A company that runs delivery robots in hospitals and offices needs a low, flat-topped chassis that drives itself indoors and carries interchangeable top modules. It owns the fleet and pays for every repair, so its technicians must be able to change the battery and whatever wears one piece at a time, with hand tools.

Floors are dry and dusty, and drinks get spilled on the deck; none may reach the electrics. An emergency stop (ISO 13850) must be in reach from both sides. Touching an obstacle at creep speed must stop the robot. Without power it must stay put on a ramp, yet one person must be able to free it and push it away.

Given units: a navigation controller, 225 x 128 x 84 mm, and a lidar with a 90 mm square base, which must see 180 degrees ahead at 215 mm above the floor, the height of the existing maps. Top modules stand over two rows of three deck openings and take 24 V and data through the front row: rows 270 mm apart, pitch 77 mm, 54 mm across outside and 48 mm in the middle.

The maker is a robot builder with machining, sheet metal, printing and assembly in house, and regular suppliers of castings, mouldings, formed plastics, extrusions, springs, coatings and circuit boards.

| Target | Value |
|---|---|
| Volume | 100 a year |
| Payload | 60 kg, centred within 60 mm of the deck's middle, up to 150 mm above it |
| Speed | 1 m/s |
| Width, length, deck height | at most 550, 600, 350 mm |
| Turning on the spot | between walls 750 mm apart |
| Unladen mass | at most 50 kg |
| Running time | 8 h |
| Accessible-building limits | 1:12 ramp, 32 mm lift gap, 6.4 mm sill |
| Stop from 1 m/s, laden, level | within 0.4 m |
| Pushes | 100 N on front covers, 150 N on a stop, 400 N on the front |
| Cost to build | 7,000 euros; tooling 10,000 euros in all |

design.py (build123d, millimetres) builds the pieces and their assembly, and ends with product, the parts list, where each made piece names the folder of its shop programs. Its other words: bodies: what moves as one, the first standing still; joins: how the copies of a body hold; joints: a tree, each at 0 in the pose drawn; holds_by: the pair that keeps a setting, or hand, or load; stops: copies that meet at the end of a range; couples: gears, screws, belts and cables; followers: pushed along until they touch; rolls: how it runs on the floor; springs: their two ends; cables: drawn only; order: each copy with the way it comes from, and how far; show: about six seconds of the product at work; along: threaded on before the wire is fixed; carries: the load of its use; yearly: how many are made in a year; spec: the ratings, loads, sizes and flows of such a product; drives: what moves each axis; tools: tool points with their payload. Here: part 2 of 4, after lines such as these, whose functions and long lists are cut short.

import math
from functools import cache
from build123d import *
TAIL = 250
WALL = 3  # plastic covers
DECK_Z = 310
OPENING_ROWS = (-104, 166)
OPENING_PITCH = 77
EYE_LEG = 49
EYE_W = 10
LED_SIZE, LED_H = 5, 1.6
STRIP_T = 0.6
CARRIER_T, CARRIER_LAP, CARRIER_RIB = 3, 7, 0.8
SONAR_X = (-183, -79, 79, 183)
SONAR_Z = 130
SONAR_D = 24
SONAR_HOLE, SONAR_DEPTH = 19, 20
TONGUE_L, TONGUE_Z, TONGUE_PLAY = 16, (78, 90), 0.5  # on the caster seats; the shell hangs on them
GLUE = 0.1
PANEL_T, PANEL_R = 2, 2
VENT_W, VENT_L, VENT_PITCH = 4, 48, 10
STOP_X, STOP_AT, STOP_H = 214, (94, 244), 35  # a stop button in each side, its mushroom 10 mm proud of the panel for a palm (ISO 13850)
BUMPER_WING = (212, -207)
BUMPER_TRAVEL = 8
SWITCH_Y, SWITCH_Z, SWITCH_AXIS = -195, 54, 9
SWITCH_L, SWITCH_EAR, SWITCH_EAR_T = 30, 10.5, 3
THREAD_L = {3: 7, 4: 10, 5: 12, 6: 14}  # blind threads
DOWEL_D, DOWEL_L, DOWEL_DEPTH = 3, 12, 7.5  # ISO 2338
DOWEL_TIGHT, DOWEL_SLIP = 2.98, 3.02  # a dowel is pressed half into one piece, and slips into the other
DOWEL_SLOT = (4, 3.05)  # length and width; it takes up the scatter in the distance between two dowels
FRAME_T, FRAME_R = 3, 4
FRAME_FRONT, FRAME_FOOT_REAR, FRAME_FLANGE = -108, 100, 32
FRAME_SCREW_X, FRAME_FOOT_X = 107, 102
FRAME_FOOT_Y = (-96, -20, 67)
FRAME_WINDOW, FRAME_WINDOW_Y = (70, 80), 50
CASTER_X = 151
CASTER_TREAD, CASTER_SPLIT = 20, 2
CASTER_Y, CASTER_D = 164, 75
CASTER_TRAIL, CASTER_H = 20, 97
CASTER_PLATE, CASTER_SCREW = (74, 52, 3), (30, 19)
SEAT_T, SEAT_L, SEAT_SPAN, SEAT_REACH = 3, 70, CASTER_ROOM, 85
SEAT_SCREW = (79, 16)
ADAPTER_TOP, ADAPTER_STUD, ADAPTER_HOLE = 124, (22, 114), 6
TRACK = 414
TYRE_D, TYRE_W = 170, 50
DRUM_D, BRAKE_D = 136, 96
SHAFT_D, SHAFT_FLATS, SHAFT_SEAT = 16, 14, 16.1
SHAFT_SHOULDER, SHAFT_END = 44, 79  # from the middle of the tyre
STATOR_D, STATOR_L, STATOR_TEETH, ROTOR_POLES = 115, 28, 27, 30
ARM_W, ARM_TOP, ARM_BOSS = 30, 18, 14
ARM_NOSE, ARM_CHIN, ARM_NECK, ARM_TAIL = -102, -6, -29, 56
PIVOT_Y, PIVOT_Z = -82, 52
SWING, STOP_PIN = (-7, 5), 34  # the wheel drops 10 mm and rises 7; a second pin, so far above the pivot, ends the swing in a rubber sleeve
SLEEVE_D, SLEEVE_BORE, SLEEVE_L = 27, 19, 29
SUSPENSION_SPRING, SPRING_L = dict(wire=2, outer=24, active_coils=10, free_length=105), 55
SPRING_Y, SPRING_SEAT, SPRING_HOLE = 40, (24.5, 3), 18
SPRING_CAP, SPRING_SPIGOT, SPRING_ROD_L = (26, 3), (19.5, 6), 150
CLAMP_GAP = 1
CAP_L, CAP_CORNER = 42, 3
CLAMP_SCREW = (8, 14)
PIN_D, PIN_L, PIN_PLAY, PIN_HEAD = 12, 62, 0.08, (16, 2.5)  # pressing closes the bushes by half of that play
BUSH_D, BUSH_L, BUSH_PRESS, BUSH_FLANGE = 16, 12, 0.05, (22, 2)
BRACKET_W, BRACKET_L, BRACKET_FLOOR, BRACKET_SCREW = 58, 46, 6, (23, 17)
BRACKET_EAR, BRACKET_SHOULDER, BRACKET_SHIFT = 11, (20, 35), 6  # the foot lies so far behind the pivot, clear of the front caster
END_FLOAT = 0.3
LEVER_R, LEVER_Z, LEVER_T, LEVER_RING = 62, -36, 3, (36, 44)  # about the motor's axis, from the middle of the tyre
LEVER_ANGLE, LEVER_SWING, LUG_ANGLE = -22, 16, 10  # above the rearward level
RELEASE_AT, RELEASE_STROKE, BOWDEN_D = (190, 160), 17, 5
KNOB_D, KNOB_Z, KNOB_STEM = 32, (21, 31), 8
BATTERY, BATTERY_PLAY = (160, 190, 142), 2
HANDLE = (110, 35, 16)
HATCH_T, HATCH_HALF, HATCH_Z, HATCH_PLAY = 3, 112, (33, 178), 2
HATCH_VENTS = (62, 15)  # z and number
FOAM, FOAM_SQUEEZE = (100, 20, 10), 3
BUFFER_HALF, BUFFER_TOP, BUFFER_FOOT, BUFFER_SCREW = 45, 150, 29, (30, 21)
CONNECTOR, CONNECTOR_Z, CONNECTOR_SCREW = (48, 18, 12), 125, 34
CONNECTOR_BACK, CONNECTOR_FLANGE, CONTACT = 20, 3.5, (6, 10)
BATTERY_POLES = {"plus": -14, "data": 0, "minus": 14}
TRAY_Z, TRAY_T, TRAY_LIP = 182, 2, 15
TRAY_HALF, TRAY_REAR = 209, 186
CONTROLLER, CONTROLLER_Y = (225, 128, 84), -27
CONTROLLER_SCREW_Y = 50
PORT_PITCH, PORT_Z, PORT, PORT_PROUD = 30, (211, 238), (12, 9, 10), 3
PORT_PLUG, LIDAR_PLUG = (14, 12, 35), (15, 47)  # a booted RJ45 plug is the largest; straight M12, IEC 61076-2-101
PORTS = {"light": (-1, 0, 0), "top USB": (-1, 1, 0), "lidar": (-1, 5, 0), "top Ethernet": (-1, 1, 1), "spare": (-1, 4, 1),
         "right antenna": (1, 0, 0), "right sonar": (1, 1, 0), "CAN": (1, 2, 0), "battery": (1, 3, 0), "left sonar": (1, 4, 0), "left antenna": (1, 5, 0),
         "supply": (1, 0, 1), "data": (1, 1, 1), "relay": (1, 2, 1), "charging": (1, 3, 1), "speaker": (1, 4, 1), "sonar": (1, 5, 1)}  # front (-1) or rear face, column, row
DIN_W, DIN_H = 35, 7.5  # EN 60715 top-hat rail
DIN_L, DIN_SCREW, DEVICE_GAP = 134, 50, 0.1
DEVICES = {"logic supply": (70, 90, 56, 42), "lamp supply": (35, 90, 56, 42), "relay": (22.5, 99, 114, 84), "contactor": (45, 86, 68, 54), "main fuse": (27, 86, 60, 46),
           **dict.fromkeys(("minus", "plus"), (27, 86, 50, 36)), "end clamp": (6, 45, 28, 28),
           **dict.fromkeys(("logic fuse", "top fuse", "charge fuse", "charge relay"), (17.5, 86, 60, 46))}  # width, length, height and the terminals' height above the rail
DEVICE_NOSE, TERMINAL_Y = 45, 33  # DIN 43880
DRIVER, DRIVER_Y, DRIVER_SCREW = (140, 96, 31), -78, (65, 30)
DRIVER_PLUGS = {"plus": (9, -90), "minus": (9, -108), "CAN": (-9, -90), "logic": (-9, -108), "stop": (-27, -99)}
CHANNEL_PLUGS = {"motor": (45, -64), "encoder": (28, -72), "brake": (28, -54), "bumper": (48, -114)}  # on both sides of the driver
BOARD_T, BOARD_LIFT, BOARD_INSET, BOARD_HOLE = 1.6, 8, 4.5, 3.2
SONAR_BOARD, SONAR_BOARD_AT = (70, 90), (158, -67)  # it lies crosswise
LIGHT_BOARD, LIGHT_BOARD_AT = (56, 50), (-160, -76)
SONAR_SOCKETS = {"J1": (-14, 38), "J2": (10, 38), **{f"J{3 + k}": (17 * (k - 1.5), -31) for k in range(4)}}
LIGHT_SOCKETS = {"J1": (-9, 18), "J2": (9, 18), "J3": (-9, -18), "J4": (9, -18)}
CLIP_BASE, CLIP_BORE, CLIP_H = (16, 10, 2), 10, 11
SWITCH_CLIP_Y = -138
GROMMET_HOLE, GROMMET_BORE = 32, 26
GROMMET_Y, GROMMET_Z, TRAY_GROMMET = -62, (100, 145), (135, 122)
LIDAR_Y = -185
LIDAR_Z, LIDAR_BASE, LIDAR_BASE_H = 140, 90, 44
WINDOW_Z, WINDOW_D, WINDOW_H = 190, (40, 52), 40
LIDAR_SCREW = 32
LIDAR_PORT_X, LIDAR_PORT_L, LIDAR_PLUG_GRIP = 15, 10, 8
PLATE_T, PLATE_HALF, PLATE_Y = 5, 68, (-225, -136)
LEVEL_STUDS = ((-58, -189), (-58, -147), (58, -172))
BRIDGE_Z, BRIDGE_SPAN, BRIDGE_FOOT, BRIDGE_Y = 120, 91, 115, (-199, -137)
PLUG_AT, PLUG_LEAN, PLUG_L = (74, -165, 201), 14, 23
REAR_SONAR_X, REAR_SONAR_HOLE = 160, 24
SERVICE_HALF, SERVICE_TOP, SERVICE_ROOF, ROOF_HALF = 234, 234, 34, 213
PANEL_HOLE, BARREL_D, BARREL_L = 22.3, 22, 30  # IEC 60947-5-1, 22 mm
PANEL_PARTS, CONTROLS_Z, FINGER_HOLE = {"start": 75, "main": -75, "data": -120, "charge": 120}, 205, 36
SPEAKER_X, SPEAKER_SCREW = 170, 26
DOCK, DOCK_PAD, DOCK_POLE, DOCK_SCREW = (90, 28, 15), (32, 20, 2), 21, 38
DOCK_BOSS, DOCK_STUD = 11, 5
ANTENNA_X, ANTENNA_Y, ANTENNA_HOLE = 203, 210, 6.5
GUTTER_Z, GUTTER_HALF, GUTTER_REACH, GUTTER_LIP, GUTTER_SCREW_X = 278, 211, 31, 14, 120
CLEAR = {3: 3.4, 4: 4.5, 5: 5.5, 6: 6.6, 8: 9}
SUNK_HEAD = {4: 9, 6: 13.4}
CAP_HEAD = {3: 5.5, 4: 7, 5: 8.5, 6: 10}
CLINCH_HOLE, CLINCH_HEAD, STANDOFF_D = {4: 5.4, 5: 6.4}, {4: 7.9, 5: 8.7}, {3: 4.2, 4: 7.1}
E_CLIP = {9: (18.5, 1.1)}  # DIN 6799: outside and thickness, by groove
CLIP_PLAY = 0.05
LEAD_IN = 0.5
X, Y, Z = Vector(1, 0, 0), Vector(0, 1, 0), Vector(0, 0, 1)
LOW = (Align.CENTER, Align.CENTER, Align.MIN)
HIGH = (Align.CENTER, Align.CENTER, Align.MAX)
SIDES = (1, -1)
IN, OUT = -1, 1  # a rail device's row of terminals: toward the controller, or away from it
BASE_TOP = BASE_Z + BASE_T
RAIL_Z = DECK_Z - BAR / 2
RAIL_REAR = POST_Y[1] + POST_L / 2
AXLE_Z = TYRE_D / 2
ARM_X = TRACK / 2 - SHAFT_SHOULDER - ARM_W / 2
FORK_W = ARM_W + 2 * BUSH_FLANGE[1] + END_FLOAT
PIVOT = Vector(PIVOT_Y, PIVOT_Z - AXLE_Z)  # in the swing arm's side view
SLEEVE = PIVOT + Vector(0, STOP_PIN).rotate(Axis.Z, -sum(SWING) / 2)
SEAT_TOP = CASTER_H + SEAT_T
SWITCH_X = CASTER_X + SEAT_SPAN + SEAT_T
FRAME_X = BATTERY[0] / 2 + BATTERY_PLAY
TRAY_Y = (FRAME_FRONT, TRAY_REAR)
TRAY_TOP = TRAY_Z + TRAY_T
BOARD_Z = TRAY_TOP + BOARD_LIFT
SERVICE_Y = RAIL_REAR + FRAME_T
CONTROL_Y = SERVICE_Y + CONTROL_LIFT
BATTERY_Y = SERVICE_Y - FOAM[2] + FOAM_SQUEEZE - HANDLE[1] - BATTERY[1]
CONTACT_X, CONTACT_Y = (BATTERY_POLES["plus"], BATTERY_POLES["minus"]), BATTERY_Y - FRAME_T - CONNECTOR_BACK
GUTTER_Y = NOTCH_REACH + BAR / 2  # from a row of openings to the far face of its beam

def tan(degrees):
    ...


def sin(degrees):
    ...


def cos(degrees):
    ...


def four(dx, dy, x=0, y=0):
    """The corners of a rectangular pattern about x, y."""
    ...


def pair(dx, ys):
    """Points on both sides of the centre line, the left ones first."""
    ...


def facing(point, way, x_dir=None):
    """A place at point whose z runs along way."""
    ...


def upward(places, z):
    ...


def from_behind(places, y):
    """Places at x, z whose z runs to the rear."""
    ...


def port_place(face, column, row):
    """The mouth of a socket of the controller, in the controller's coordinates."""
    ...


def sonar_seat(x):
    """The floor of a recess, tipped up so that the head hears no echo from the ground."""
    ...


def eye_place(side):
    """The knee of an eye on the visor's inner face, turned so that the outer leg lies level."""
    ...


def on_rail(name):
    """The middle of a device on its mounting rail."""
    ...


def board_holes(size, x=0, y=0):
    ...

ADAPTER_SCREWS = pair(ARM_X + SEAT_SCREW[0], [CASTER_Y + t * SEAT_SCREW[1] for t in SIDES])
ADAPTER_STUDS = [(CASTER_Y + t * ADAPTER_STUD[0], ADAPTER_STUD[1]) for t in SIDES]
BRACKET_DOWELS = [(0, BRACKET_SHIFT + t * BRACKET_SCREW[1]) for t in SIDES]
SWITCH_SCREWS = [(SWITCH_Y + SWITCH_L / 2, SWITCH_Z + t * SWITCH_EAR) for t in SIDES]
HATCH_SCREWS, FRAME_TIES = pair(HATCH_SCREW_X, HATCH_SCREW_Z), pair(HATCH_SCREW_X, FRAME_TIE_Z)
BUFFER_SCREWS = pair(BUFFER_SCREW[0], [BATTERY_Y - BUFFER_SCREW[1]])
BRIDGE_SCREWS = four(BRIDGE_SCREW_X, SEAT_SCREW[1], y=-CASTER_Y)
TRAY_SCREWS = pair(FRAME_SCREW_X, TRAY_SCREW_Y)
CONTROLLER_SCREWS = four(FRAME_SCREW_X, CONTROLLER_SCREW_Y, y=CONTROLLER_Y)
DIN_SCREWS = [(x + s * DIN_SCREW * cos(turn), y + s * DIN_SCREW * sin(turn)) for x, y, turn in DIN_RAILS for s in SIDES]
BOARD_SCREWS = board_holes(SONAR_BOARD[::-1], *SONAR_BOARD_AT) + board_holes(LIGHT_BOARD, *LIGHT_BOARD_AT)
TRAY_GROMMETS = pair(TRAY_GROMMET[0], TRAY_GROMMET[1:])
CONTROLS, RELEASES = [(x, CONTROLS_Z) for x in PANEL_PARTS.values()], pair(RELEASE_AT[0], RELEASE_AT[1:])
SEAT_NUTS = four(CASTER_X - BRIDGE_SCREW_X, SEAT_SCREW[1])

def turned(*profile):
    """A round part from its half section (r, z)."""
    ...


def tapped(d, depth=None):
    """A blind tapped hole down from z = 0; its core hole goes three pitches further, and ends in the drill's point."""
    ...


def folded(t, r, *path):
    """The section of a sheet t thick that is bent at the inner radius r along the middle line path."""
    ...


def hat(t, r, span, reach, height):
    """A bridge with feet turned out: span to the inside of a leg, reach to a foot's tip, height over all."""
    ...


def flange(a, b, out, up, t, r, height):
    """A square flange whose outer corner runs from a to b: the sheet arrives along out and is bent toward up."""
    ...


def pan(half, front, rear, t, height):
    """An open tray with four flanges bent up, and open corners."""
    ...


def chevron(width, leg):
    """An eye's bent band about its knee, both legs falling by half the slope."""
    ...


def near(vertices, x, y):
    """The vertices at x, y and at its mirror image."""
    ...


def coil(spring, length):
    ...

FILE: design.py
def make_side_frame():
    """A channel that guides the battery over its whole height, carries the electronics tray and a caster adapter, and ties the service panel to the base plate."""
    flat = FRAME_T + FRAME_R
    notch = flat + FRAME_T
    low, high, rear = BASE_TOP + notch, TRAY_Z - notch, RAIL_REAR - flat
    with BuildPart() as frame:
        with BuildSketch(Plane.YZ.offset(FRAME_X)):
            Polygon((FRAME_FRONT, BASE_TOP + flat), (FRAME_FOOT_REAR, BASE_TOP + flat), (FRAME_FOOT_REAR, low), (rear, low), (rear, high),
                    (TRAY_REAR, high), (TRAY_REAR, TRAY_Z - flat), (FRAME_FRONT, TRAY_Z - flat), align=None)
            with Locations((FRAME_WINDOW_Y, (low + high) / 2)):
                RectangleRounded(*FRAME_WINDOW, 12, mode=Mode.SUBTRACT)
            with Locations(ADAPTER_STUDS):
                Circle(2.5, mode=Mode.SUBTRACT)  # for M5 clinch studs, flush toward the battery
            with Locations([(GROMMET_Y, z) for z in GROMMET_Z]):
                Circle(GROMMET_HOLE / 2, mode=Mode.SUBTRACT)
        extrude(amount=FRAME_T)
        for a, b, out in (((FRAME_FRONT, BASE_TOP), (FRAME_FOOT_REAR, BASE_TOP), -Z), ((FRAME_FRONT, TRAY_Z), (TRAY_REAR, TRAY_Z), Z), ((RAIL_REAR, low), (RAIL_REAR, high), Y)):
            add(flange((FRAME_X, *a), (FRAME_X, *b), out, X, FRAME_T, FRAME_R, FRAME_FLANGE))
        with Locations([(FRAME_FOOT_X, y, TRAY_Z) for y in FRAME_FOOT_Y]):
            CounterBoreHole(CLEAR[5] / 2, 5.5, FRAME_T)  # the driver reaches the foot through the top flange
        with Locations([(x, y, TRAY_Z) for x, y in TRAY_SCREWS + CONTROLLER_SCREWS if x > 0] + from_behind([p for p in FRAME_TIES + HATCH_SCREWS if p[0] > 0], RAIL_REAR)):
            Cylinder(CLINCH_HOLE[4] / 2, FRAME_T, align=HIGH, mode=Mode.SUBTRACT)
    return frame.part


def make_right_side_frame():
    with BuildPart() as frame:
        add(mirror(make_side_frame(), Plane.YZ, mode=Mode.PRIVATE))
    return frame.part


def make_caster_seat():
    """Bridges a front caster. Its outer leg carries a bumper switch, and the front shell on a tongue; both legs are alike, so that it fits either side."""
    with BuildPart() as seat:
        extrude(Plane.XZ * hat(SEAT_T, SEAT_T, SEAT_SPAN, SEAT_REACH, SEAT_TOP - BASE_TOP), SEAT_L / 2, both=True)
        with Locations([(s * (SEAT_SPAN + SEAT_T / 2), -SEAT_L / 2, TONGUE_Z[0] - BASE_TOP) for s in SIDES]):
            Box(SEAT_T, TONGUE_L, TONGUE_Z[1] - TONGUE_Z[0], align=(Align.CENTER, Align.MAX, Align.MIN))
        chamfer(seat.edges().filter_by(Axis.X).group_by(Axis.Y)[0], 2)
        for places, d in ((four(*SEAT_SCREW), CLEAR[5]), (four(*CASTER_SCREW), CLINCH_HOLE[5]), (SEAT_NUTS, CLINCH_HOLE[4]),
                          ([facing((0, y + CASTER_Y, z - BASE_TOP), X) for y, z in SWITCH_SCREWS], 3)):
            with Locations(places):
                Hole(d / 2)
    return seat.part


def make_caster_adapter():
    """Bridges a rear caster from the side frame to the base plate; turned round, it fits the other side"""
    inner, leg, top = FRAME_X + FRAME_T - ARM_X + SEAT_T / 2, SEAT_SPAN + SEAT_T / 2, SEAT_TOP - BASE_TOP - SEAT_T / 2
    with BuildPart() as adapter:
        section = folded(SEAT_T, SEAT_T, (inner, ADAPTER_TOP - BASE_TOP), (inner, top), (leg, top), (leg, SEAT_T / 2), (SEAT_REACH, SEAT_T / 2))
        extrude(Plane.XZ * section, SEAT_L / 2, both=True)
        for places, d in (([(x - ARM_X, y - CASTER_Y) for x, y in ADAPTER_SCREWS if x > 0], CLEAR[5]), (four(*CASTER_SCREW), CLINCH_HOLE[5]),
                          ([facing((0, y - CASTER_Y, z - BASE_TOP), X) for y, z in ADAPTER_STUDS], ADAPTER_HOLE)):
            with Locations(places):
                Hole(d / 2)
    return adapter.part


def make_lidar_bridge():
    with BuildPart() as bridge:
        extrude(Plane.XZ.offset(-BRIDGE_Y[1]) * hat(FRAME_T, FRAME_R, BRIDGE_SPAN, BRIDGE_FOOT, BRIDGE_Z - SEAT_TOP), BRIDGE_Y[1] - BRIDGE_Y[0], dir=-Y)
        with Locations(BRIDGE_SCREWS):
            Hole(CLEAR[4] / 2)
        with Locations(LEVEL_STUDS):
            Hole(2.5)
    return bridge.part


def make_lidar_plate():
    with BuildPart() as plate:
        with BuildSketch():
            with Locations((0, sum(PLATE_Y) / 2)):
                RectangleRounded(2 * PLATE_HALF, PLATE_Y[1] - PLATE_Y[0], 12)
            with Locations(four(LIDAR_SCREW, LIDAR_SCREW, y=LIDAR_Y)):
                Circle(CLEAR[4] / 2, mode=Mode.SUBTRACT)
            with Locations(LEVEL_STUDS):
                Circle(CLEAR[5] / 2, mode=Mode.SUBTRACT)
        extrude(amount=PLATE_T)
    return plate.part


def make_battery_hatch():
    """Hangs on the heads of four screws of the service panel while its own are put in."""
    with BuildPart() as hatch:
        with BuildSketch(Plane.XZ.offset(-SERVICE_Y)):
            with Locations((0, sum(HATCH_Z) / 2)):
                RectangleRounded(2 * HATCH_HALF, HATCH_Z[1] - HATCH_Z[0], 8)
            for places, d in ((HATCH_SCREWS, CLEAR[4]), (FRAME_TIES, CLEAR[8])):
                with Locations(places):
                    Circle(d / 2, mode=Mode.SUBTRACT)
            with Locations((0, HATCH_VENTS[0])), GridLocations(VENT_PITCH, 0, HATCH_VENTS[1], 1):
                SlotOverall(VENT_L, VENT_W, rotation=90, mode=Mode.SUBTRACT)
        extrude(amount=-HATCH_T)
    return hatch.part


def make_battery_stop():
    """Ends the pack's travel, and holds its drawer connector."""
    upright, foot = BATTERY_Y - FRAME_T / 2, BASE_TOP + FRAME_T / 2
    with BuildPart() as stop:
        extrude(Plane.YZ * folded(FRAME_T, FRAME_R, (BATTERY_Y - BUFFER_FOOT, foot), (upright, foot), (upright, BUFFER_TOP)), BUFFER_HALF, both=True)
        with BuildSketch(Plane.XZ.offset(-BATTERY_Y)):
            with Locations((0, CONNECTOR_Z)):
                RectangleRounded(CONNECTOR[0] + 4, CONNECTOR[1] + 4, 2)
            with Locations(pair(CONNECTOR_SCREW, [CONNECTOR_Z])):
                Circle(1.5)
        extrude(amount=FRAME_T, mode=Mode.SUBTRACT)
        with Locations(BUFFER_SCREWS):
            Hole(CLEAR[5] / 2)
    return stop.part


def make_battery_pad():
    """Stuck inside the hatch; squeezed by 30 per cent, it presses the pack by its handle against the stop."""
    with BuildPart() as pad:
        with BuildSketch():
            RectangleRounded(*FOAM[:2], 3)
        extrude(amount=FOAM[2])
    return pad.part


def make_electronics_tray():
    with BuildPart() as tray:
        add(pan(TRAY_HALF, *TRAY_Y, TRAY_T, TRAY_LIP))
        for places, d in ((TRAY_SCREWS + CONTROLLER_SCREWS, CLEAR[4]), (DIN_SCREWS, CLINCH_HOLE[4]), (BOARD_SCREWS, STANDOFF_D[3]), (TRAY_GROMMETS, GROMMET_HOLE)):
            with Locations(places):
                Hole(d / 2)
    return tray.part


def make_gutter():
    """Runs under a row of deck openings and their beam, and sheds what falls through beyond both sides of the electronics tray. Origin under the middle opening."""
    upright, lip, floor = -GUTTER_Y - PANEL_T / 2, GUTTER_REACH - PANEL_T / 2, -PANEL_T / 2
    with BuildPart() as gutter:
        extrude(Plane.YZ * folded(PANEL_T, PANEL_R, (upright, DECK_Z - GUTTER_Z - 2), (upright, floor), (lip, floor), (lip, GUTTER_LIP)), GUTTER_HALF, both=True)
        with Locations(from_behind(pair(GUTTER_SCREW_X, [RAIL_Z - GUTTER_Z]), -GUTTER_Y)):
            Hole(CLEAR[4] / 2)
    return gutter.part


def make_socket_shelf():
    """The front gutter, which holds a top module's three sealed sockets."""
    with BuildPart() as shelf:
        add(make_gutter())
        with GridLocations(OPENING_PITCH, 0, 3, 1):
            Hole(PANEL_HOLE / 2)
    return shelf.part


def board(size):
    with BuildPart() as laminate:
        with BuildSketch():
            Rectangle(*size)
            with Locations(board_holes(size)):
                Circle(BOARD_HOLE / 2, mode=Mode.SUBTRACT)
        extrude(amount=BOARD_T)
    return laminate.part


def make_sonar_board():
    return board(SONAR_BOARD)


def make_light_board():
    return board(LIGHT_BOARD)


# ---------------------------------------------------------------- drive modules (origin on the axle)


def onto_boss(start, side):
    """Where the rear (-1) or front (1) flank, which comes down from start, touches the pivot's boss."""
    ray = Vector(start) - PIVOT
    return PIVOT + (ray.normalized() * ARM_BOSS).rotate(Axis.Z, side * math.degrees(math.acos(ARM_BOSS / ray.length)))


def arm_profile():
    """The swing arm from the side: sketch x runs to the rear, sketch y up."""
    chin, brow, neck = (ARM_NOSE, ARM_CHIN), (ARM_NOSE, ARM_TOP), (ARM_NECK, CLAMP_GAP / 2)
    tail = [(ARM_TAIL, CLAMP_GAP / 2), (ARM_TAIL, ARM_TOP)]
    with BuildSketch() as profile:
        with BuildLine():
            ThreePointArc(onto_boss(chin, 1), PIVOT - Y * ARM_BOSS, onto_boss(neck, -1))
            Polyline(onto_boss(neck, -1), neck, *tail, brow, chin, onto_boss(chin, 1))
        make_face()
        for corners, radius in (([neck], 12), ([brow, chin], 16), (tail, 3)):
            fillet([v for x, y in corners for v in near(profile.vertices(), abs(x), y)], radius)
    return profile.sketch


def make_swing_arm():
    with BuildPart() as arm:
        extrude(Plane.YZ * arm_profile(), ARM_W / 2, both=True)
        with Locations([facing((s * ARM_W / 2, PIVOT.X, PIVOT.Y), X * s) for s in SIDES]):
            CounterSinkHole(BUSH_D / 2, BUSH_D / 2 + LEAD_IN, counter_sink_angle=90)
        with Locations(facing((0, SLEEVE.X, SLEEVE.Y), X)):
            Hole((SLEEVE_D + GLUE) / 2)
        Box(ARM_W, SHAFT_SEAT, SHAFT_FLATS, mode=Mode.SUBTRACT)  # seat for the motor shaft's flats
        with Locations(four(*CLAMP_SCREW)):
            Hole(3)
        with Locations((0, SPRING_Y, ARM_TOP)):
            CounterBoreHole(SPRING_HOLE / 2, SPRING_SEAT[0] / 2, SPRING_SEAT[1])  # the spring's seat; its rod passes freely over the whole swing
    return arm.part


def make_suspension_spring():
    return coil(SUSPENSION_SPRING, SPRING_L)


def make_spring_cap():
    """Centres the spring under the locknut that sets its force. Origin on the spring's end."""
    with BuildPart() as cap:
        Cylinder(SPRING_SPIGOT[0] / 2, SPRING_SPIGOT[1], align=HIGH)
        chamfer(cap.edges().sort_by(Axis.Z)[0], LEAD_IN)
        Cylinder(SPRING_CAP[0] / 2, SPRING_CAP[1], align=LOW)
        Hole(CLEAR[6] / 2)
    return cap.part


def make_clamp_cap():
    """Stands clear of the arm, so that its screws, tightened from below to 5 N m, squeeze the shaft's flats."""
    with BuildPart() as cap:
        with Locations((0, 0, -ARM_TOP)):
            Box(ARM_W, CAP_L, ARM_TOP - CLAMP_GAP / 2, align=LOW)
        fillet(cap.edges().filter_by(Axis.Z), CAP_CORNER)
        Box(ARM_W, SHAFT_SEAT, SHAFT_FLATS, mode=Mode.SUBTRACT)
        with Locations(four(*CLAMP_SCREW)):
            Hole(CLEAR[6] / 2)
    return cap.part


def bracket_profile():
    """An ear from the side, about the pivot; its shoulders fall away from the brake."""
    foot = BASE_TOP - PIVOT_Z
    rear, front = ([(t * BRACKET_EAR, STOP_PIN), (t * BRACKET_EAR, foot + BRACKET_SHOULDER[1]), (BRACKET_SHIFT + t * BRACKET_L / 2, foot + BRACKET_SHOULDER[0]),
                    (BRACKET_SHIFT + t * BRACKET_L / 2, foot)] for t in SIDES)
    with BuildSketch() as profile:
        with BuildLine():
            flanks = Polyline(*rear, *front[::-1])
            ThreePointArc(flanks @ 1, (0, STOP_PIN + BRACKET_EAR), flanks @ 0)
        make_face()
        fillet(near(profile.vertices(), *rear[1]), BRACKET_EAR)
    return profile.sketch


def bracket_slot():
    """The rear dowel's slot in the bracket's foot"""
    with BuildSketch(Plane.XY.offset(BASE_TOP - PIVOT_Z)) as slot:
        with Locations(BRACKET_DOWELS[0]):
            SlotOverall(*DOWEL_SLOT, rotation=90)
    return slot.sketch


def make_pivot_bracket():
    """Origin on the pivot. The front dowel locates it in a reamed hole; the rear one, in a slot that points at that hole, sets the wheel's toe."""
    foot = BASE_TOP - PIVOT_Z
    with BuildPart() as bracket:
        extrude(Plane.YZ * bracket_profile(), BRACKET_W / 2, both=True)
        with Locations((0, BRACKET_SHIFT, foot + BRACKET_FLOOR)):
            Box(FORK_W, BRACKET_L, AXLE_Z, align=LOW, mode=Mode.SUBTRACT)
        with Locations([facing((s * BRACKET_W / 2, 0, z), X * s) for s in SIDES for z in (0, STOP_PIN)]):
            CounterSinkHole(PIN_D / 2, PIN_D / 2 + LEAD_IN, counter_sink_angle=90)
        with Locations(upward(four(*BRACKET_SCREW, y=BRACKET_SHIFT), foot)):
            add(tapped(6), mode=Mode.SUBTRACT)
        with Locations(BRACKET_DOWELS[1]):
            Hole(DOWEL_SLIP / 2)
        extrude(bracket_slot(), BRACKET_FLOOR, mode=Mode.SUBTRACT)
    return bracket.part


def make_pivot_pin():
    with BuildPart() as pin:
        Cylinder((PIN_D - PIN_PLAY) / 2, PIN_L, align=HIGH)
        Cylinder(PIN_HEAD[0] / 2, PIN_HEAD[1], align=LOW)
        chamfer([pin.edges().sort_by(Axis.Z)[k] for k in (0, -1)], LEAD_IN)
        with BuildSketch(Plane.XZ):
            with Locations((4.5, -BRACKET_W - END_FLOAT)):
                Rectangle(PIN_D, E_CLIP[9][1] + CLIP_PLAY, align=(Align.MIN, Align.MAX))  # DIN 6799 groove
        revolve(axis=Axis.Z, mode=Mode.SUBTRACT)
    return pin.part


def make_pivot_bush():
    with BuildPart() as bush:
        Cylinder((BUSH_D + BUSH_PRESS) / 2, BUSH_L, align=HIGH)
        chamfer(bush.edges().sort_by(Axis.Z)[0], LEAD_IN)
        Cylinder(BUSH_FLANGE[0] / 2, BUSH_FLANGE[1], align=LOW)
        Hole(PIN_D / 2)
    return bush.part


def ring(outer, bore, height):
    with BuildPart() as tube:
        Cylinder(outer / 2, height, align=LOW)
        Hole(bore / 2)
    return tube.part


def make_bump_sleeve():
    return ring(SLEEVE_D, SLEEVE_BORE, SLEEVE_L)




def make_hub_shaft():
    """Hub servo, origin in the middle of the tyre, z outward. The leads leave through the hollow shaft."""
    with BuildPart() as shaft:
        add(turned((0, 19), (0, -8), (5, -8), (5, -SHAFT_END), (SHAFT_D / 2, -SHAFT_END), (SHAFT_D / 2, -SHAFT_SHOULDER), (10, -SHAFT_SHOULDER), (10, -22), (8.5, -22), (8.5, 19)))
        with Locations([(0, t * SHAFT_FLATS, -SHAFT_SHOULDER) for t in SIDES]):
            Box(SHAFT_D, SHAFT_FLATS, SHAFT_END, align=HIGH, mode=Mode.SUBTRACT)
    return shaft.part


@cache
def make_hub_stator():
    with BuildPart() as stator:
        with BuildSketch():
            Circle(STATOR_D / 2)
            Circle(55, mode=Mode.SUBTRACT)
            with PolarLocations(56, STATOR_TEETH, 180 / STATOR_TEETH):
                Rectangle(6, 2, mode=Mode.SUBTRACT)
            with PolarLocations(45, STATOR_TEETH):
                Rectangle(22, 4.5)
            Circle(36)
            Circle(28, mode=Mode.SUBTRACT)
        extrude(amount=STATOR_L / 2, both=True)
        with Locations((0, 0, -2)):
            Cylinder(28, 12)
        Hole(8.5)
    return stator.part


def make_hub_winding():
    with BuildPart() as winding:
        with BuildSketch(Plane.YZ.offset(37)):
            RectangleRounded(8.5, STATOR_L + 6, 3)
            Rectangle(4.5, STATOR_L, mode=Mode.SUBTRACT)
        bobbin = extrude(amount=17, mode=Mode.PRIVATE)
        with PolarLocations(0, STATOR_TEETH):
            add(bobbin)
    return winding.part


def make_hub_sensor_board():
    return turned((24, -18.6), (50, -18.6), (50, -17), (24, -17))


def make_hub_magnets():
    with BuildPart() as magnets:
        with BuildSketch():
            Circle(61)
            Circle(58, mode=Mode.SUBTRACT)
            with PolarLocations(58, ROTOR_POLES):
                Rectangle(5, 1, mode=Mode.SUBTRACT)
        extrude(amount=STATOR_L / 2, both=True)
    return magnets.part


def make_hub_drum():
    return turned((0, 20), (17.5, 20), (17.5, 9), (21, 9), (21, 19.5), (61, 19.5), (61, -19.5), (DRUM_D / 2, -19.5), (DRUM_D / 2, 24), (56, 24), (54, 22.5), (22, 22.5), (20, 24), (0, 24))


def make_hub_cover():
    return turned((10.5, -31), (16, -31), (16, -24), (DRUM_D / 2, -24), (DRUM_D / 2, -19.5), (21, -19.5), (21, -12), (17.5, -12), (17.5, -22.5), (10.5, -22.5))


def make_hub_brake():
    """Keyed to the shaft: springs clamp the disc until the coil, or the hand lever's cam, pulls the armature back. Magnet body, armature and counter plate are drawn as one"""
    with BuildPart() as brake:
        add(turned((10, -43), (BRAKE_D / 2, -43), (BRAKE_D / 2, -25), (20, -25), (20, -27.9), (42, -27.9), (42, -31.1), (10, -31.1)))
        add(Pos(0, 0, LEVER_Z - LEVER_T / 2 - 0.1) * ring(BRAKE_D + 1, 2 * LEVER_RING[0] - 0.2, LEVER_T + 0.2), mode=Mode.SUBTRACT)
        with Locations((LEVER_RING[1] + 0.5, 0, LEVER_Z)):
            Box(LEVER_R - LEVER_RING[1] + 5, 8, 10, align=(Align.MIN, Align.CENTER, Align.CENTER))  # the lug that takes the Bowden sheath
        with Locations(facing((LEVER_R, 0, LEVER_Z), Y)):
            Cylinder(BOWDEN_D / 2 + 0.1, 8, mode=Mode.SUBTRACT)
    return brake.part


def make_brake_lever():
    """Turned either way, its ring cams the armature off the disc and works a switch; the brake's springs turn it back."""
    with BuildPart() as lever:
        with BuildSketch(Plane.XY.offset(LEVER_Z)):
            Circle(LEVER_RING[1])
            with Locations((LEVER_R / 2, 0)):
                SlotCenterToCenter(LEVER_R, 10)
            Circle(LEVER_RING[0], mode=Mode.SUBTRACT)
        extrude(amount=LEVER_T / 2, both=True)
    return lever.part


def make_hub_brake_disc():
    """Splined on the cover's boss."""
    return turned((16, -31), (41, -31), (41, -28), (16, -28))


def make_tyre():
    with BuildPart() as tyre:
        Cylinder(TYRE_D / 2, TYRE_W)
        fillet(tyre.edges().filter_by(GeomType.CIRCLE), 8)
        Hole(DRUM_D / 2)
    return tyre.part


def make_caster_plate():
    """Caster, origin on the floor under the swivel."""
    with BuildPart() as plate:
        with BuildSketch(Plane.XY.offset(CASTER_H)):
            RectangleRounded(*CASTER_PLATE[:2], 5)
            with Locations(four(*CASTER_SCREW)):
                Circle(CLEAR[5] / 2, mode=Mode.SUBTRACT)
        extrude(amount=-CASTER_PLATE[2])
        with Locations((0, 0, CASTER_H)):
            add(turned((0, -20), (9, -20), (9, -18), (6, -18), (6, -10), (20, -10), (20, 0), (0, 0)))
    return plate.part

def make_caster_fork():
    inner, axle, crown = CASTER_TREAD + CASTER_SPLIT / 2 + 0.5, CASTER_D / 2, CASTER_H - 17.9
    with BuildPart() as fork:
        with BuildSketch(Plane.YZ):
            with BuildLine():
                Polyline((CASTER_TRAIL - 8, axle - 4), (-12, crown), (-12, crown + 5), (16, crown + 5), (CASTER_TRAIL + 9, axle))
                ThreePointArc((CASTER_TRAIL + 9, axle), (CASTER_TRAIL, axle - 9), (CASTER_TRAIL - 8, axle - 4))
            make_face()
        extrude(amount=inner + 3, both=True)
        Box(2 * inner, 4 * CASTER_D, crown, align=LOW, mode=Mode.SUBTRACT)
        with Locations((0, 0, crown)):
            Cylinder(22, 7.8, align=LOW)
            Hole(6.05)
        with Locations(facing((0, CASTER_TRAIL, axle), X)):
            Cylinder(4, 2 * inner)
            Cylinder(7, CASTER_SPLIT - 0.2)
    return fork.part


def make_caster_wheel():
    with BuildPart() as wheel:
        Cylinder(CASTER_D / 2, CASTER_TREAD)
        fillet(wheel.edges().filter_by(GeomType.CIRCLE), 1.5)
        Hole(4.05)
    return wheel.part


def make_lidar_base():
    with BuildPart() as base:
        Box(LIDAR_BASE, LIDAR_BASE, LIDAR_BASE_H, align=LOW)
        fillet(base.edges().filter_by(Axis.Z), 12)
        chamfer(base.edges().group_by(Axis.Z)[-1], 1.5)
        Cylinder(WINDOW_D[1] / 2 + 6, WINDOW_Z - LIDAR_Z, align=LOW)
        with Locations((0, 0, WINDOW_Z - LIDAR_Z)):
            Cylinder(4.05, 14, align=HIGH, mode=Mode.SUBTRACT)
        with Locations([facing((x, y, 0), -Z) for x, y in four(LIDAR_SCREW, LIDAR_SCREW)]):
            Cylinder(2, 10, align=HIGH, mode=Mode.SUBTRACT)
        with Locations(from_behind(pair(LIDAR_PORT_X, [LIDAR_BASE_H / 2]), LIDAR_BASE / 2)):
            Cylinder(6, LIDAR_PORT_L, align=LOW)  # M12 sockets for supply and Ethernet
    return base.part


def make_lidar_plug():
    """Origin on the end of its socket."""
    r, end = LIDAR_PLUG[0] / 2, LIDAR_PLUG[1] - LIDAR_PLUG_GRIP
    return turned((0, 0), (6, 0), (6, -LIDAR_PLUG_GRIP), (r, -LIDAR_PLUG_GRIP), (r, end - 14), (4, end), (0, end))


def make_lidar_window():
    low, high = WINDOW_D[0] / 2, WINDOW_D[1] / 2
    return turned((low, 0), (high - 1, WINDOW_H - 10), (high, WINDOW_H - 10), (high, WINDOW_H), (0, WINDOW_H), (0, WINDOW_H - 2), (high - 3, WINDOW_H - 2), (high - 3, WINDOW_H - 10), (low - 2, 0))


def make_lidar_mirror():
    with BuildPart() as rotor:
        add(turned((0, -13.9), (4, -13.9), (4, 0.1), (14, 0.1), (14, WINDOW_H - 2.2), (0, WINDOW_H - 2.2)))
        split(bisect_by=Plane((0, 0, 25), z_dir=(0, 1, -1)))
    return rotor.part


def make_lidar_lamp():
    with BuildPart() as lamp:
        Cylinder(3, 6, align=LOW)
        fillet(lamp.edges().sort_by(Axis.Z)[-1], 2.5)
    return lamp.part


def barbs(radius, length, wall=WALL):
    """Two clips on a barrel, which snap behind a wall."""
    with BuildPart() as clips:
        with BuildSketch(Plane.XZ):
            with Locations((0, -wall - 0.1)):
                Polygon((-radius - 0.6, 0), (-radius + 0.5, -length), (radius - 0.5, -length), (radius + 0.6, 0), align=None)
        extrude(amount=1.5, both=True)
    return clips.part


def make_sonar_head():
    """Sealed ultrasonic probe."""
    barrel = SONAR_HOLE / 2 - 0.1
    with BuildPart() as head:
        Cylinder(SONAR_D / 2, 2, align=LOW)
        fillet(head.edges().sort_by(Axis.Z)[-1], 1)
        Cylinder(barrel, SONAR_DEPTH, align=HIGH)
        add(barbs(barrel, 8))
    return head.part


def make_grommet(sheet):
    barrel = GROMMET_HOLE / 2 - 0.1
    with BuildPart() as grommet:
        Cylinder(GROMMET_HOLE / 2 + 2, 1.5, align=LOW)
        Cylinder(barrel, 11, align=HIGH)
        add(barbs(barrel, 7, sheet))
        Hole(GROMMET_BORE / 2)
    return grommet.part


def make_eye_strip():
    """Two straight lengths of three LEDs, linked at the knee, are drawn as one"""
    with BuildPart() as strip:
        extrude(chevron(EYE_W, EYE_LEG), STRIP_T)
    return strip.part


def make_eye_led():
    with BuildPart() as led:
        Box(LED_SIZE, LED_SIZE, LED_H, align=LOW)
        fillet(led.edges().filter_by(Axis.Z), 1.2)
    return led.part


def make_bumper_switch():
    with BuildPart() as switch:
        with Locations((0, SWITCH_L / 2, 0)):
            Box(13, SWITCH_L, 2 * SWITCH_AXIS, align=LOW)
            Box(2 * SWITCH_EAR + 7, 12, SWITCH_EAR_T, align=LOW)
        with Locations(pair(SWITCH_EAR, [SWITCH_L / 2])):
            Hole(CLEAR[3] / 2)
        with Locations(facing((0, 0, SWITCH_AXIS), -Y)):
            Cylinder(2.55, 4, mode=Mode.SUBTRACT)
            with Locations((0, 0, -2)):
                Cylinder(4.05, 8 + BUMPER_TRAVEL + 1, align=HIGH, mode=Mode.SUBTRACT)
    return switch.part


def make_switch_plunger():
    collar = SWITCH_Y - BUMPER_WING[1] + 2
    return turned((0, 0), (2, 0), (2.5, 0.5), (2.5, collar), (4, collar), (4, collar + 8), (0, collar + 8))


def make_battery():
    """Origin under its front face, where the connector's shrouded half lies sunk."""
    with BuildPart() as pack:
        Box(*BATTERY, align=(Align.CENTER, Align.MIN, Align.MIN))
        fillet(pack.edges(), 3)
        with BuildSketch(Plane.XY.offset(BATTERY[2] / 2)):
            with Locations((0, BATTERY[1])):
                RectangleRounded(HANDLE[0], 2 * HANDLE[1], 10)
                RectangleRounded(HANDLE[0] - 16, 2 * HANDLE[1] - 16, 4, mode=Mode.SUBTRACT)
        extrude(amount=HANDLE[2] / 2, both=True)
        with Locations(facing((0, 0, CONNECTOR_Z - BASE_TOP), Y)):
            Box(*[size + 1 for size in CONNECTOR], align=LOW, mode=Mode.SUBTRACT)
        with Locations(from_behind([(x, CONNECTOR_Z - BASE_TOP) for x in CONTACT_X], CONNECTOR[2])):
            Cylinder(CONTACT[0] / 2, CONTACT[1] + 2, align=LOW, mode=Mode.SUBTRACT)  # sprung sockets
    return pack.part


def make_battery_connector():
    """Origin on the front of the battery stop; its nose floats by the pack's side play, and its taper finds the pack."""
    with BuildPart() as connector:
        Box(*CONNECTOR[:2], FRAME_T + CONNECTOR[2], align=LOW)
        chamfer(connector.edges().group_by(Axis.Z)[-1], 3)
        Box(*CONNECTOR[:2], CONNECTOR_BACK, align=HIGH)
        Box(2 * CONNECTOR_SCREW + 12, CONNECTOR[1] + 10, CONNECTOR_FLANGE, align=HIGH)
        for places, d in ((pair(CONNECTOR_SCREW, [0]), CLEAR[3]), ([(x, 0) for x in CONTACT_X], CONTACT[0])):
            with Locations(places):
                Hole(d / 2)
    return connector.part


def make_battery_contact():
    """A power pin of the drawer connector, with its lead crimped into its tail; the signal pins are left out"""
    return stud(CONTACT[0], CONNECTOR_BACK + FRAME_T + CONNECTOR[2] + CONTACT[1])


def make_dock_block():
    """Origin on the control plate's face; a boss leads each pad's stud through it and the service panel."""
    with BuildPart() as block:
        Box(*DOCK, align=LOW)
        fillet(block.edges().filter_by(Axis.Z), 4)
        with Locations(pair(DOCK_POLE, [0])):
            Cylinder(DOCK_BOSS / 2, BARREL_L, align=HIGH)
            Hole(DOCK_STUD / 2)
        with Locations(pair(DOCK_SCREW, [0])):
            Cylinder(2, THREAD_L[4], align=LOW, mode=Mode.SUBTRACT)
    return block.part


def make_dock_pad():
    with BuildPart() as pad:
        Box(*DOCK_PAD, align=LOW)
        fillet(pad.edges().filter_by(Axis.Z), 2)
        Cylinder(DOCK_STUD / 2, DOCK[2] + BARREL_L, align=HIGH)
    return pad.part


def make_controller():
    width, depth, height = CONTROLLER
    with BuildPart() as case:
        Box(width, depth, 3, align=LOW)
        Box(width - 25, depth, height, align=LOW)
        with Locations((0, 0, height)), GridLocations(10, 0, 19, 1):
            Box(6, depth, 10, align=HIGH, mode=Mode.SUBTRACT)
        with Locations([(0, 0, z - TRAY_TOP) for z in PORT_Z]), GridLocations(PORT_PITCH, 0, 6, 1):
            Box(16, depth + 2 * PORT_PROUD, 13)  # sockets in both long faces
        with Locations([port_place(face, column, row) for face in SIDES for column in range(6) for row in range(2)]):
            Box(*PORT, align=HIGH, mode=Mode.SUBTRACT)
            with Locations((0, 0.5, -2)):
                Box(4, PORT[1] + 1, PORT[2] - 2, align=HIGH, mode=Mode.SUBTRACT)  # for the plug's latch, which keys it
        with Locations(four(FRAME_SCREW_X, CONTROLLER_SCREW_Y)):
            Hole(CLEAR[4] / 2)
    return case.part


def make_controller_plug():
    """Every plug on the controller is drawn as the largest"""
    top = PORT[1] / 2 - 0.1
    with BuildPart() as plug:
        Box(*PORT_PLUG, align=LOW)
        chamfer(plug.edges().group_by(Axis.Z)[-1], 2.5)
        Box(*[size - 0.2 for size in PORT], align=HIGH)
        with BuildSketch(Plane.YZ):
            Polygon((top, -2.1), (top, -9), (top + 0.5, -2.1), align=None)
        extrude(amount=1.5, both=True)
    return plug.part


def make_motor_driver():
    width, depth, height = DRIVER
    with BuildPart() as driver:
        Box(width, depth, 4, align=LOW)
        Box(width - 22, depth, height, align=LOW)
        with Locations([(x, y - DRIVER_Y, height) for x, y in [*DRIVER_PLUGS.values(), *[(s * x, y) for x, y in CHANNEL_PLUGS.values() for s in SIDES]]]):
            Box(12, 14, 6, align=LOW)
        with Locations(four(*DRIVER_SCREW)):
            Hole(CLEAR[4] / 2)
    return driver.part


def make_mounting_rail():
    right = [(13, 0.5), (13, DIN_H - 0.5), (DIN_W / 2, DIN_H - 0.5)]
    with BuildPart() as rail:
        extrude(Plane.YZ * folded(1, 0.8, *[(-y, z) for y, z in right[::-1]], *right), DIN_L / 2, both=True)
        with Locations(pair(DIN_SCREW, [0])):
            Hole(CLEAR[4] / 2)
    return rail.part


def make_rail_device(name):
    """A modular housing that clips onto the rail, with terminals on its shoulders."""
    width, length, height, shoulder = DEVICES[name]
    with BuildPart() as device:
        with BuildSketch(Plane.YZ):
            with Locations((0, -4)):
                Rectangle(length, shoulder + 4, align=(Align.CENTER, Align.MIN))
                Rectangle(DEVICE_NOSE, height + 4, align=(Align.CENTER, Align.MIN))
            lip = DIN_W / 2 + 0.05
            Polygon((-lip, 0), (-lip, -1.05), (0.5 - lip, -1.05), (-lip - 1, -4), (lip + 1, -4), (lip - 0.5, -1.05), (lip, -1.05), (lip, 0), align=None, mode=Mode.SUBTRACT)
        extrude(amount=width / 2, both=True)
    return device.part


def panel_part(*head):
    """A 22 mm panel device, origin on the panel's face: its head's half section, on a threaded barrel."""
    return turned((0, -BARREL_L), (BARREL_D / 2, -BARREL_L), (BARREL_D / 2, 0), *head)


def make_stop_button():
    return panel_part((14, 0), (14, 12), (9, 12), (9, STOP_H - 14), (20, STOP_H - 12), (20, STOP_H - 6), (15, STOP_H - 2), (0, STOP_H))


def make_start_button():
    return panel_part((12.5, 0), (12.5, 1), (10, 2.5), (8, 2.5), (8, 2), (0, 2))


def make_main_switch():
    with BuildPart() as switch:
        add(panel_part((15, 0), (15, 5), (11, 7), (0, 7)))
        Box(7, 26, 16, align=LOW)
    return switch.part


def make_panel_socket():
    """Drawn with its sealing cap screwed on, as one"""
    return panel_part((13.5, 0), (13.5, 3), (11.5, 3), (11.5, 12), (10.5, 13), (0, 13))


def make_release_sleeve():
    with BuildPart() as sleeve:
        add(panel_part((13.5, 0), (13.5, 3), (7, 3), (7, KNOB_Z[0]), (0, KNOB_Z[0])))
        Hole(KNOB_STEM / 2 + 0.05)
    return sleeve.part


def make_release_knob():
    """Origin on the panel's face. The quarter turn that locks it is left out"""
    with BuildPart() as knob:
        with BuildSketch(Plane.XY.offset(KNOB_Z[0])) as grip:
            Circle(KNOB_D / 2)
            with PolarLocations(KNOB_D / 2 + 3, 6):
                Circle(6, mode=Mode.SUBTRACT)
            fillet(grip.vertices().filter_by(lambda v: abs(v.Y) > 1), 2)
        extrude(amount=KNOB_Z[1] - KNOB_Z[0])
        with Locations((0, 0, KNOB_Z[0])):
            Cylinder(KNOB_STEM / 2, KNOB_Z[0] + BARREL_L, align=HIGH)
    return knob.part


def make_antenna():
    return turned((0, -12), (3.15, -12), (3.15, 0), (5.5, 0), (5.5, 12), (4, 58), (3, 60), (0, 60))


def make_speaker():
    with BuildPart() as speaker:
        add(turned((0, 5), (18, 0), (21, 0), (21, 8), (14, 12), (14, 20), (0, 20)))
        with Locations(pair(SPEAKER_SCREW - 1, [0])):
            Box(11, 9, 6, align=LOW)
        with Locations(pair(SPEAKER_SCREW, [0])):
            Hole(1.5)
    return speaker.part


def make_cable_clip():
    """Origin on its sticky face; the cables run along y."""
    with BuildPart() as clip:
        Box(*CLIP_BASE, align=LOW)
        Box(4, 6, CLIP_H, align=LOW)
        with Locations(facing((0, 0, CLIP_H), Y)):
            Cylinder(CLIP_BORE / 2 + 1.5, 6)
            Hole(CLIP_BORE / 2)
    return clip.part


def make_coax_plug():
    with BuildPart() as plug:
        add(turned((0, 0), (0, -PLUG_L), (3.2, -PLUG_L), (3.2, -9), (2.2, 0)))
        with BuildSketch(Plane.XY.offset(2 - PLUG_L)):
            RegularPolygon(4, 6, major_radius=False)
        extrude(amount=6)
    return plug.part


# ---------------------------------------------------------------- standard parts


def socket_screw(d, length, key, *head):
    """Origin on the face that bears, or on top of a countersunk head; head is its half section from the shank outward."""
    top = head[-1][1]
    with BuildPart() as screw:
        add(turned((0, -length), (0.4 * d, -length), (d / 2, 0.1 * d - length), *head, (0, top)))
        with BuildSketch(Plane.XY.offset(top)):
            RegularPolygon(key / 2, 6, major_radius=False)
        extrude(amount=-0.42 * d, mode=Mode.SUBTRACT)
    return screw.part


@cache
def cap_screw(d, length):
    r = CAP_HEAD[d] / 2
    return socket_screw(d, length, {3: 2.5, 4: 3, 5: 4, 6: 5}[d], (d / 2, 0), (r, 0), (r, 0.9 * d), (0.9 * r, d))


@cache
def button_screw(d, length):
    r, h = 0.95 * d, 0.55 * d
    return socket_screw(d, length, {3: 2, 4: 2.5, 5: 3}[d], (d / 2, 0), (r, 0), (r, 0.15 * h), (0.8 * r, 0.6 * h), (0.45 * r, h))


@cache
def sunk_screw(d, length):
    r = SUNK_HEAD[d] / 2
    return socket_screw(d, length, {4: 2.5, 6: 4}[d], (d / 2, d / 2 - r), (r, 0))


@cache
def nut(d, across, height):
    with BuildPart() as hexagon:
        with BuildSketch():
            RegularPolygon(across / 2, 6, major_radius=False)
        extrude(amount=height)
        Hole(d / 2)
    return hexagon.part


def lock_nut(d, across, height, over_all):
    with BuildPart() as locking:
        add(nut(d, across, height))
        add(turned((d / 2, height), (0.47 * across, height), (0.4 * across, over_all), (d / 2, over_all)))
    return locking.part


@cache
def e_clip(groove):
    outside, thickness = E_CLIP[groove]
    with BuildPart() as clip:
        with BuildSketch():
            Circle(outside / 2)
            Circle(groove / 2, mode=Mode.SUBTRACT)
            Rectangle(outside, 0.83 * groove, align=(Align.MIN, Align.CENTER), mode=Mode.SUBTRACT)
        extrude(amount=thickness)
    return clip.part


@cache
def clinch_nut(d):
    shank, head = CLINCH_HOLE[d] / 2, CLINCH_HEAD[d] / 2
    return turned((d / 2, -0.9), (shank, -0.9), (shank, 0), (head, 0), (head, 2), (d / 2, 2))


def hanging(d, bore, length):
    """An insert, from z = 0 down."""
    return turned((bore / 2, 0), (bore / 2, -length), (d / 2, -length), (d / 2, 0))


def make_dowel():
    r = DOWEL_D / 2
    return turned((0, 0), (0.8 * r, 0), (r, 0.2 * r), (r, DOWEL_L - 0.2 * r), (0.8 * r, DOWEL_L), (0, DOWEL_L))


@cache
def stud(d, length):
    return turned((0, 0), (d / 2, 0), (d / 2, length - 0.1 * d), (0.4 * d, length), (0, length))


def threaded_rod(d, length):
    return turned((0, 0), (0, -length), (0.4 * d, -length), (d / 2, 0.1 * d - length), (d / 2, 0))


# ---------------------------------------------------------------- harness

DROP_Y = TRAY_Y[1] + 7  # cables drop to the service panel behind the tray
RISE_Y = TRAY_Y[0] - CLIP_H  # and rise through clips on its front lip
CROSS_Y = -128  # across the robot, behind the lidar
BESIDE_X = 106  # between the controller and the rail devices
BAY_X = 116  # under the tray, inboard of the suspension springs
HUBS = [facing((s * TRACK / 2, 0, AXLE_Z), X * s) for s in SIDES]
LUGS, LEVERS = ([hub * Rot(0, 0, s * angle) for hub, s in zip(HUBS, SIDES)] for angle in (LUG_ANGLE, LEVER_ANGLE))
SONAR_BOARD_PLACE, LIGHT_BOARD_PLACE = Pos(*SONAR_BOARD_AT, BOARD_Z) * Rot(0, 0, 90), Pos(*LIGHT_BOARD_AT, BOARD_Z)
LIDAR_PORTS = from_behind(pair(LIDAR_PORT_X, [LIDAR_Z + LIDAR_BASE_H / 2]), LIDAR_Y + LIDAR_BASE / 2 + LIDAR_PORT_L)
PORT_PLACES = {name: Pos(0, CONTROLLER_Y, TRAY_TOP) * port_place(*where) for name, where in PORTS.items()}
REAR_SONARS = from_behind(pair(REAR_SONAR_X, [SONAR_Z]), TAIL)
HANDS = ("left", "right")
RED, BLACK, GREY, BLUE = "#a3171c rubber", "black rubber", "#9c98b4 rubber", "#23306e rubber"


def lead(d, finish, *corners, start="frame"):
    """A cable that runs straight from corner to corner, and bends at four diameters where there is room."""
    points = [Vector(c) for c in corners]
    ways = [(b - a).normalized() for a, b in zip(points, points[1:])]
    runs = [(b - a).length for a, b in zip(points, points[1:])]
    cuts = [0, *[4 * d * tan(u.get_angle(v) / 2) for u, v in zip(ways, ways[1:])], 0]
    room = [min(1, (run - 1) / (a + b or 1)) for run, a, b in zip(runs, cuts, cuts[1:])]
    through = [[start, points[0], ways[0]]]
    for k in range(1, len(ways)):
        cut = cuts[k] * min(room[k - 1], room[k])
        through += [[start if k == 1 else "frame", points[k] - ways[k - 1] * cut, ways[k - 1]], ["frame", points[k] + ways[k] * cut, ways[k]]]
    return {"d": d, "finish": finish, "through": [*through, ["frame", points[-1], ways[-1]]]}


def wire(d, finish, level, a, b, *via):
    """From the end a to the end b. An end is a list of corners from its part outward; corners without a z, and those of via, lie at level."""
    return lead(d, finish, *[(*corner, level)[:3] for corner in (*a, *via, *b[::-1])])


def upright(*corners):
    """An end that goes straight up or down from its last corner."""
    return [*corners, tuple(corners[-1])[:2]]


def terminal(name, row, along=0, reach=TERMINAL_Y):
    """A terminal in a rail device's shoulder."""
    return upright(tuple((on_rail(name) * Pos(along, row * reach, DEVICES[name][3])).position))


def relay(row, along, reach, top):
    """A terminal of the safety relay, which stands above the other devices: its lead rises to top first."""
    foot, above = terminal("relay", row, along, reach)
    return [foot, (*above, top)]


def out_of(place, start, run):
    """Along a part's axis, from start on by run."""
    return [tuple((place * Pos(0, 0, z)).position) for z in (start, start + run)]


def port(name, run=16):
    """Out of a plug on the controller."""
    return out_of(PORT_PLACES[name], PORT_PLUG[2], run)


def rear_port(name, dx=0, run=14):
    """A rear plug of the controller; a lead of the lower row leans aside by dx, past the plug above it."""
    way = port(name, run)
    return [*way, (way[-1][0] + dx, way[-1][1])]


def panel(x, dx=0, dz=0, back=CONTROL_Y - BARREL_L):
    """A part on the control plate, or the speaker."""
    return upright((x + dx, back, CONTROLS_Z + dz), (x + dx, DROP_Y - dz, CONTROLS_Z + dz))


def bay(side, seat):
    """In the front bay, out through a side frame's upper grommet, back past the spring, and up through the tray; seat is its place in both grommets."""
    u, v = 7.5 * cos(72 * seat), 7.5 * sin(72 * seat)
    x, y, z = side * (TRAY_GROMMET[0] + u), TRAY_GROMMET[1] - v, GROMMET_Z[1] + v
    return upright((side * (FRAME_X - 30), GROMMET_Y - u, z), (side * (BAY_X + u), GROMMET_Y - u, z), (side * (BAY_X + u), SPRING_Y + 20, z), (x, y - 30, z), (x, y, z))


def battery(name, side, seat):
    way, x = bay(side, seat), BATTERY_POLES[name]
    return [(x, CONTACT_Y, CONNECTOR_Z), (x, way[0][1], CONNECTOR_Z), *way]


def into_driver(x, y, level):
    return [(x, y, level), (x, y, BASE_TOP + DRIVER[2] + 6)]


def driver(name, side, seat):
    way = bay(side, seat)
    return [*into_driver(*DRIVER_PLUGS[name], way[0][2] - 12)[::-1], *way]


def on_board(place, socket, dx=0):
    return upright(tuple((place * Pos(socket[0] + dx, socket[1], BOARD_T)).position))


def from_shelf(k, level, dx=0, dy=0):
    x, y = k * OPENING_PITCH + dx, OPENING_ROWS[0] + dy
    return [(x, y, GUTTER_Z - BARREL_L), (x, y, level)]


def top_socket(k):
    """One of three leads from the top module's power socket, back beside the controller and out from under the shelf."""
    way = from_shelf(1, 229 + 4 * k, dy=5 * k)
    _, y, z = way[-1]
    return upright(*way, (BESIDE_X, y, z), (BESIDE_X, -45 - 5 * k, z))


def stop_button(side):
    return upright(*[(side * (STOP_X - BARREL_L - run), *STOP_AT) for run in (0, 15)])


def rear_sonar(k):
    return upright(*out_of(REAR_SONARS[k], -SONAR_DEPTH, DROP_Y + SONAR_DEPTH - TAIL))


def release_cable(k):
    """From a knob's stem forward, and down in a quarter circle, which takes up the swing, through the brake's lug to its lever."""
    (x, z), side = RELEASES[k], SIDES[k]
    lug, lever = ((place * Pos(LEVER_R, 0, LEVER_Z)).position for place in (LUGS[k], LEVERS[k]))
    way = Vector(0, sin(LUG_ANGLE), -cos(LUG_ANGLE))
    return {"d": BOWDEN_D, "finish": BLACK, "through": [
        [f"{HANDS[k]} release", (x, SERVICE_Y - BARREL_L, z), -Y], ["frame", (x - side * 10, CASTER_Y - 20, z), -Y],
        [f"{HANDS[k]} arm", lug - way * 5, way], [f"{HANDS[k]} arm", lug + way * 5, way], [f"{HANDS[k]} brake lever", lever, Vector(0, sin(LEVER_ANGLE), -cos(LEVER_ANGLE))]]}


def motor_lead(d, finish, side, name, dy, dz):
    """Out of the hollow shaft, and in a free loop, which takes up the swing, through the side frame's lower grommet to the driver."""
    x, y, z = side * (FRAME_X + 24 - 2 * dy), GROMMET_Y + 3 * dy, GROMMET_Z[0] + 2 * dz
    plug_x, plug_y = CHANNEL_PLUGS[name]
    return lead(d, finish, (side * (TRACK / 2 - SHAFT_END), dy, AXLE_Z + dz), (x, dy, AXLE_Z + dz), (x, y, z), *into_driver(side * plug_x, plug_y, z), start=f"{HANDS[side < 0]} arm")


def sonar_lead(k):
    back = out_of(sonar_seat(SONAR_X[k]), -SONAR_DEPTH, -9)
    plug, _ = on_board(SONAR_BOARD_PLACE, SONAR_SOCKETS[f"J{3 + k}"])
    low, high, (x, y) = 148 - 4 * k, 232 - 4 * k, four(-1.7, -1.7, SONAR_BOARD_AT[0], RISE_Y)[k]
    across = [(100, CROSS_Y, low)] if SONAR_X[k] < 0 else []
    return lead(3, BLACK, *back, (back[1][0] * 1.1, CROSS_Y, low), *across, (x, y, low), (x, y, high), (*plug[:2], high), plug)


def eye_lead(side, finish, dx, *sag):
    """One core from an eye to the light board; it hangs in a loop, so that the visor can be taken off."""
    back = [(eye_place(side) * Pos(dx, 0, z)).position for z in (CARRIER_RIB, -25)]
    plug, _ = on_board(LIGHT_BOARD_PLACE, LIGHT_SOCKETS["J4" if side > 0 else "J3"], dx)
    riser = [(LIGHT_BOARD_AT[0] + dx, RISE_Y + side, z) for z in (168 + dx, 216)]
    return lead(1.8, finish, *back, *[(x + 3 * dx, y, z + dx) for x, y, z in sag], *riser, (*plug[:2], 216), plug)


def switch_lead(side):
    """Up beside the caster seat, through the clip on its top, and down to the driver."""
    x, z, (plug_x, plug_y) = side * (SWITCH_X + SWITCH_AXIS), SEAT_TOP + CLIP_H, CHANNEL_PLUGS["bumper"]
    return lead(3, BLACK, (x, SWITCH_Y + SWITCH_L, SWITCH_Z), (x, SWITCH_CLIP_Y, SWITCH_Z), (x, SWITCH_CLIP_Y, z), (side * (CASTER_X - 20), SWITCH_CLIP_Y, z),
                (side * FRAME_SCREW_X, RISE_Y, z), *into_driver(side * plug_x, plug_y, z))


def antenna_lead(k):
    x, plug = SIDES[k] * ANTENNA_X, port(f"{HANDS[k]} antenna", 20)
    return lead(2.5, BLACK, (x, ANTENNA_Y, SERVICE_TOP - 12), (x, ANTENNA_Y, PORT_Z[0]), (x - SIDES[k] * 4, plug[-1][1], PORT_Z[0]), *plug[::-1])


def from_lidar(k, run):
    return out_of(LIDAR_PORTS[k], LIDAR_PLUG[1] - LIDAR_PLUG_GRIP, run)


PLUG = Pos(PLUG_AT) * Rot(0, -PLUG_LEAN, 0)
START_X, MAIN_X, DATA_X, CHARGE_X = PANEL_PARTS.values()

# Rails
#   battery, 25.6 V, 43 A at most (28 + 5 + 2 + 8): pack, 60 A -> drawer connector -> main fuse 50 A -> main switch -> plus block; pack -> minus block; 6 mm2
#   drive, 25.6 V, 28 A peak: plus block -> contactor -> motor driver; back to the minus block; 6 mm2
#   logic, 24 V, 4 A: logic fuse 10 A -> logic supply -> controller, lidar, safety relay, and the driver's logic, so that the encoders count on through a stop
#   lamps, 12 V, 2.5 A: logic fuse -> lamp supply -> sonar board, light board
#   top module, 25.6 V, 8 A: top fuse 10 A -> socket under the deck
#   charging, 29.2 V, 8 A: dock pads -> charge relay, or charge socket -> charge fuse 10 A -> main fuse -> pack
#     It joins on the pack's side of the main switch: switched off, no load is fed, the charge relay drops, and the socket still charges the pack.
#     The controller closes the charge relay only on the dock; its auxiliary contact lies in the contactor's coil lead, so the drives are dead meanwhile.
# Each hub motor: three phases of 1 mm2 (7 A rated, 14 A peak), a Hall and encoder lead and a brake lead to its channel of the motor driver, which takes CAN from the controller.
# Brakes: the driver's two brake outputs, 24 V 0.5 A to lift and half that voltage to hold, are fed from the drive rail, so a stop, the main switch, a fuse or the pack's cut-out lets the springs apply them.
#   The two knobs in the tail hold them off without any power; each lever's switch, on two more cores of the brake lead, then disables the driver.
# Stop loops: both stop buttons, the top module's pair in the power socket (its cap is plain: with nothing plugged in, the loops stay open) and the charge socket's pilot contact.
#   The safety relay has the driver brake at once, drops the contactor after 0.6 s, and is reset by the start button.
# Bumper: each switch opens a forward limit input of the driver, which brakes and refuses forward travel only; it reports by CAN, and the controller backs off.
# Lidar: Ethernet to the controller. Front ultrasonic heads: J3 to J6 of the sonar board. It, the pair of rear heads and the pack's management board each have an RS485 port of the controller.
# Eyes: J3 and J4 of the light board, switched by two 24 V outputs of the controller, which come to J2 with their 0 V.
# No lead crosses over a fuse carrier. A cable with several cores is drawn as one; on the boards and the driver it ends in its socket without its plug
CABLES = [
    # battery
    wire(5, RED, 254, battery("plus", -1, 1), terminal("main fuse", IN, 9), (-96, 72)),
    wire(5, RED, 263, terminal("main fuse", OUT, 9), panel(MAIN_X, -6), (-186, 45), (-100, 49)),
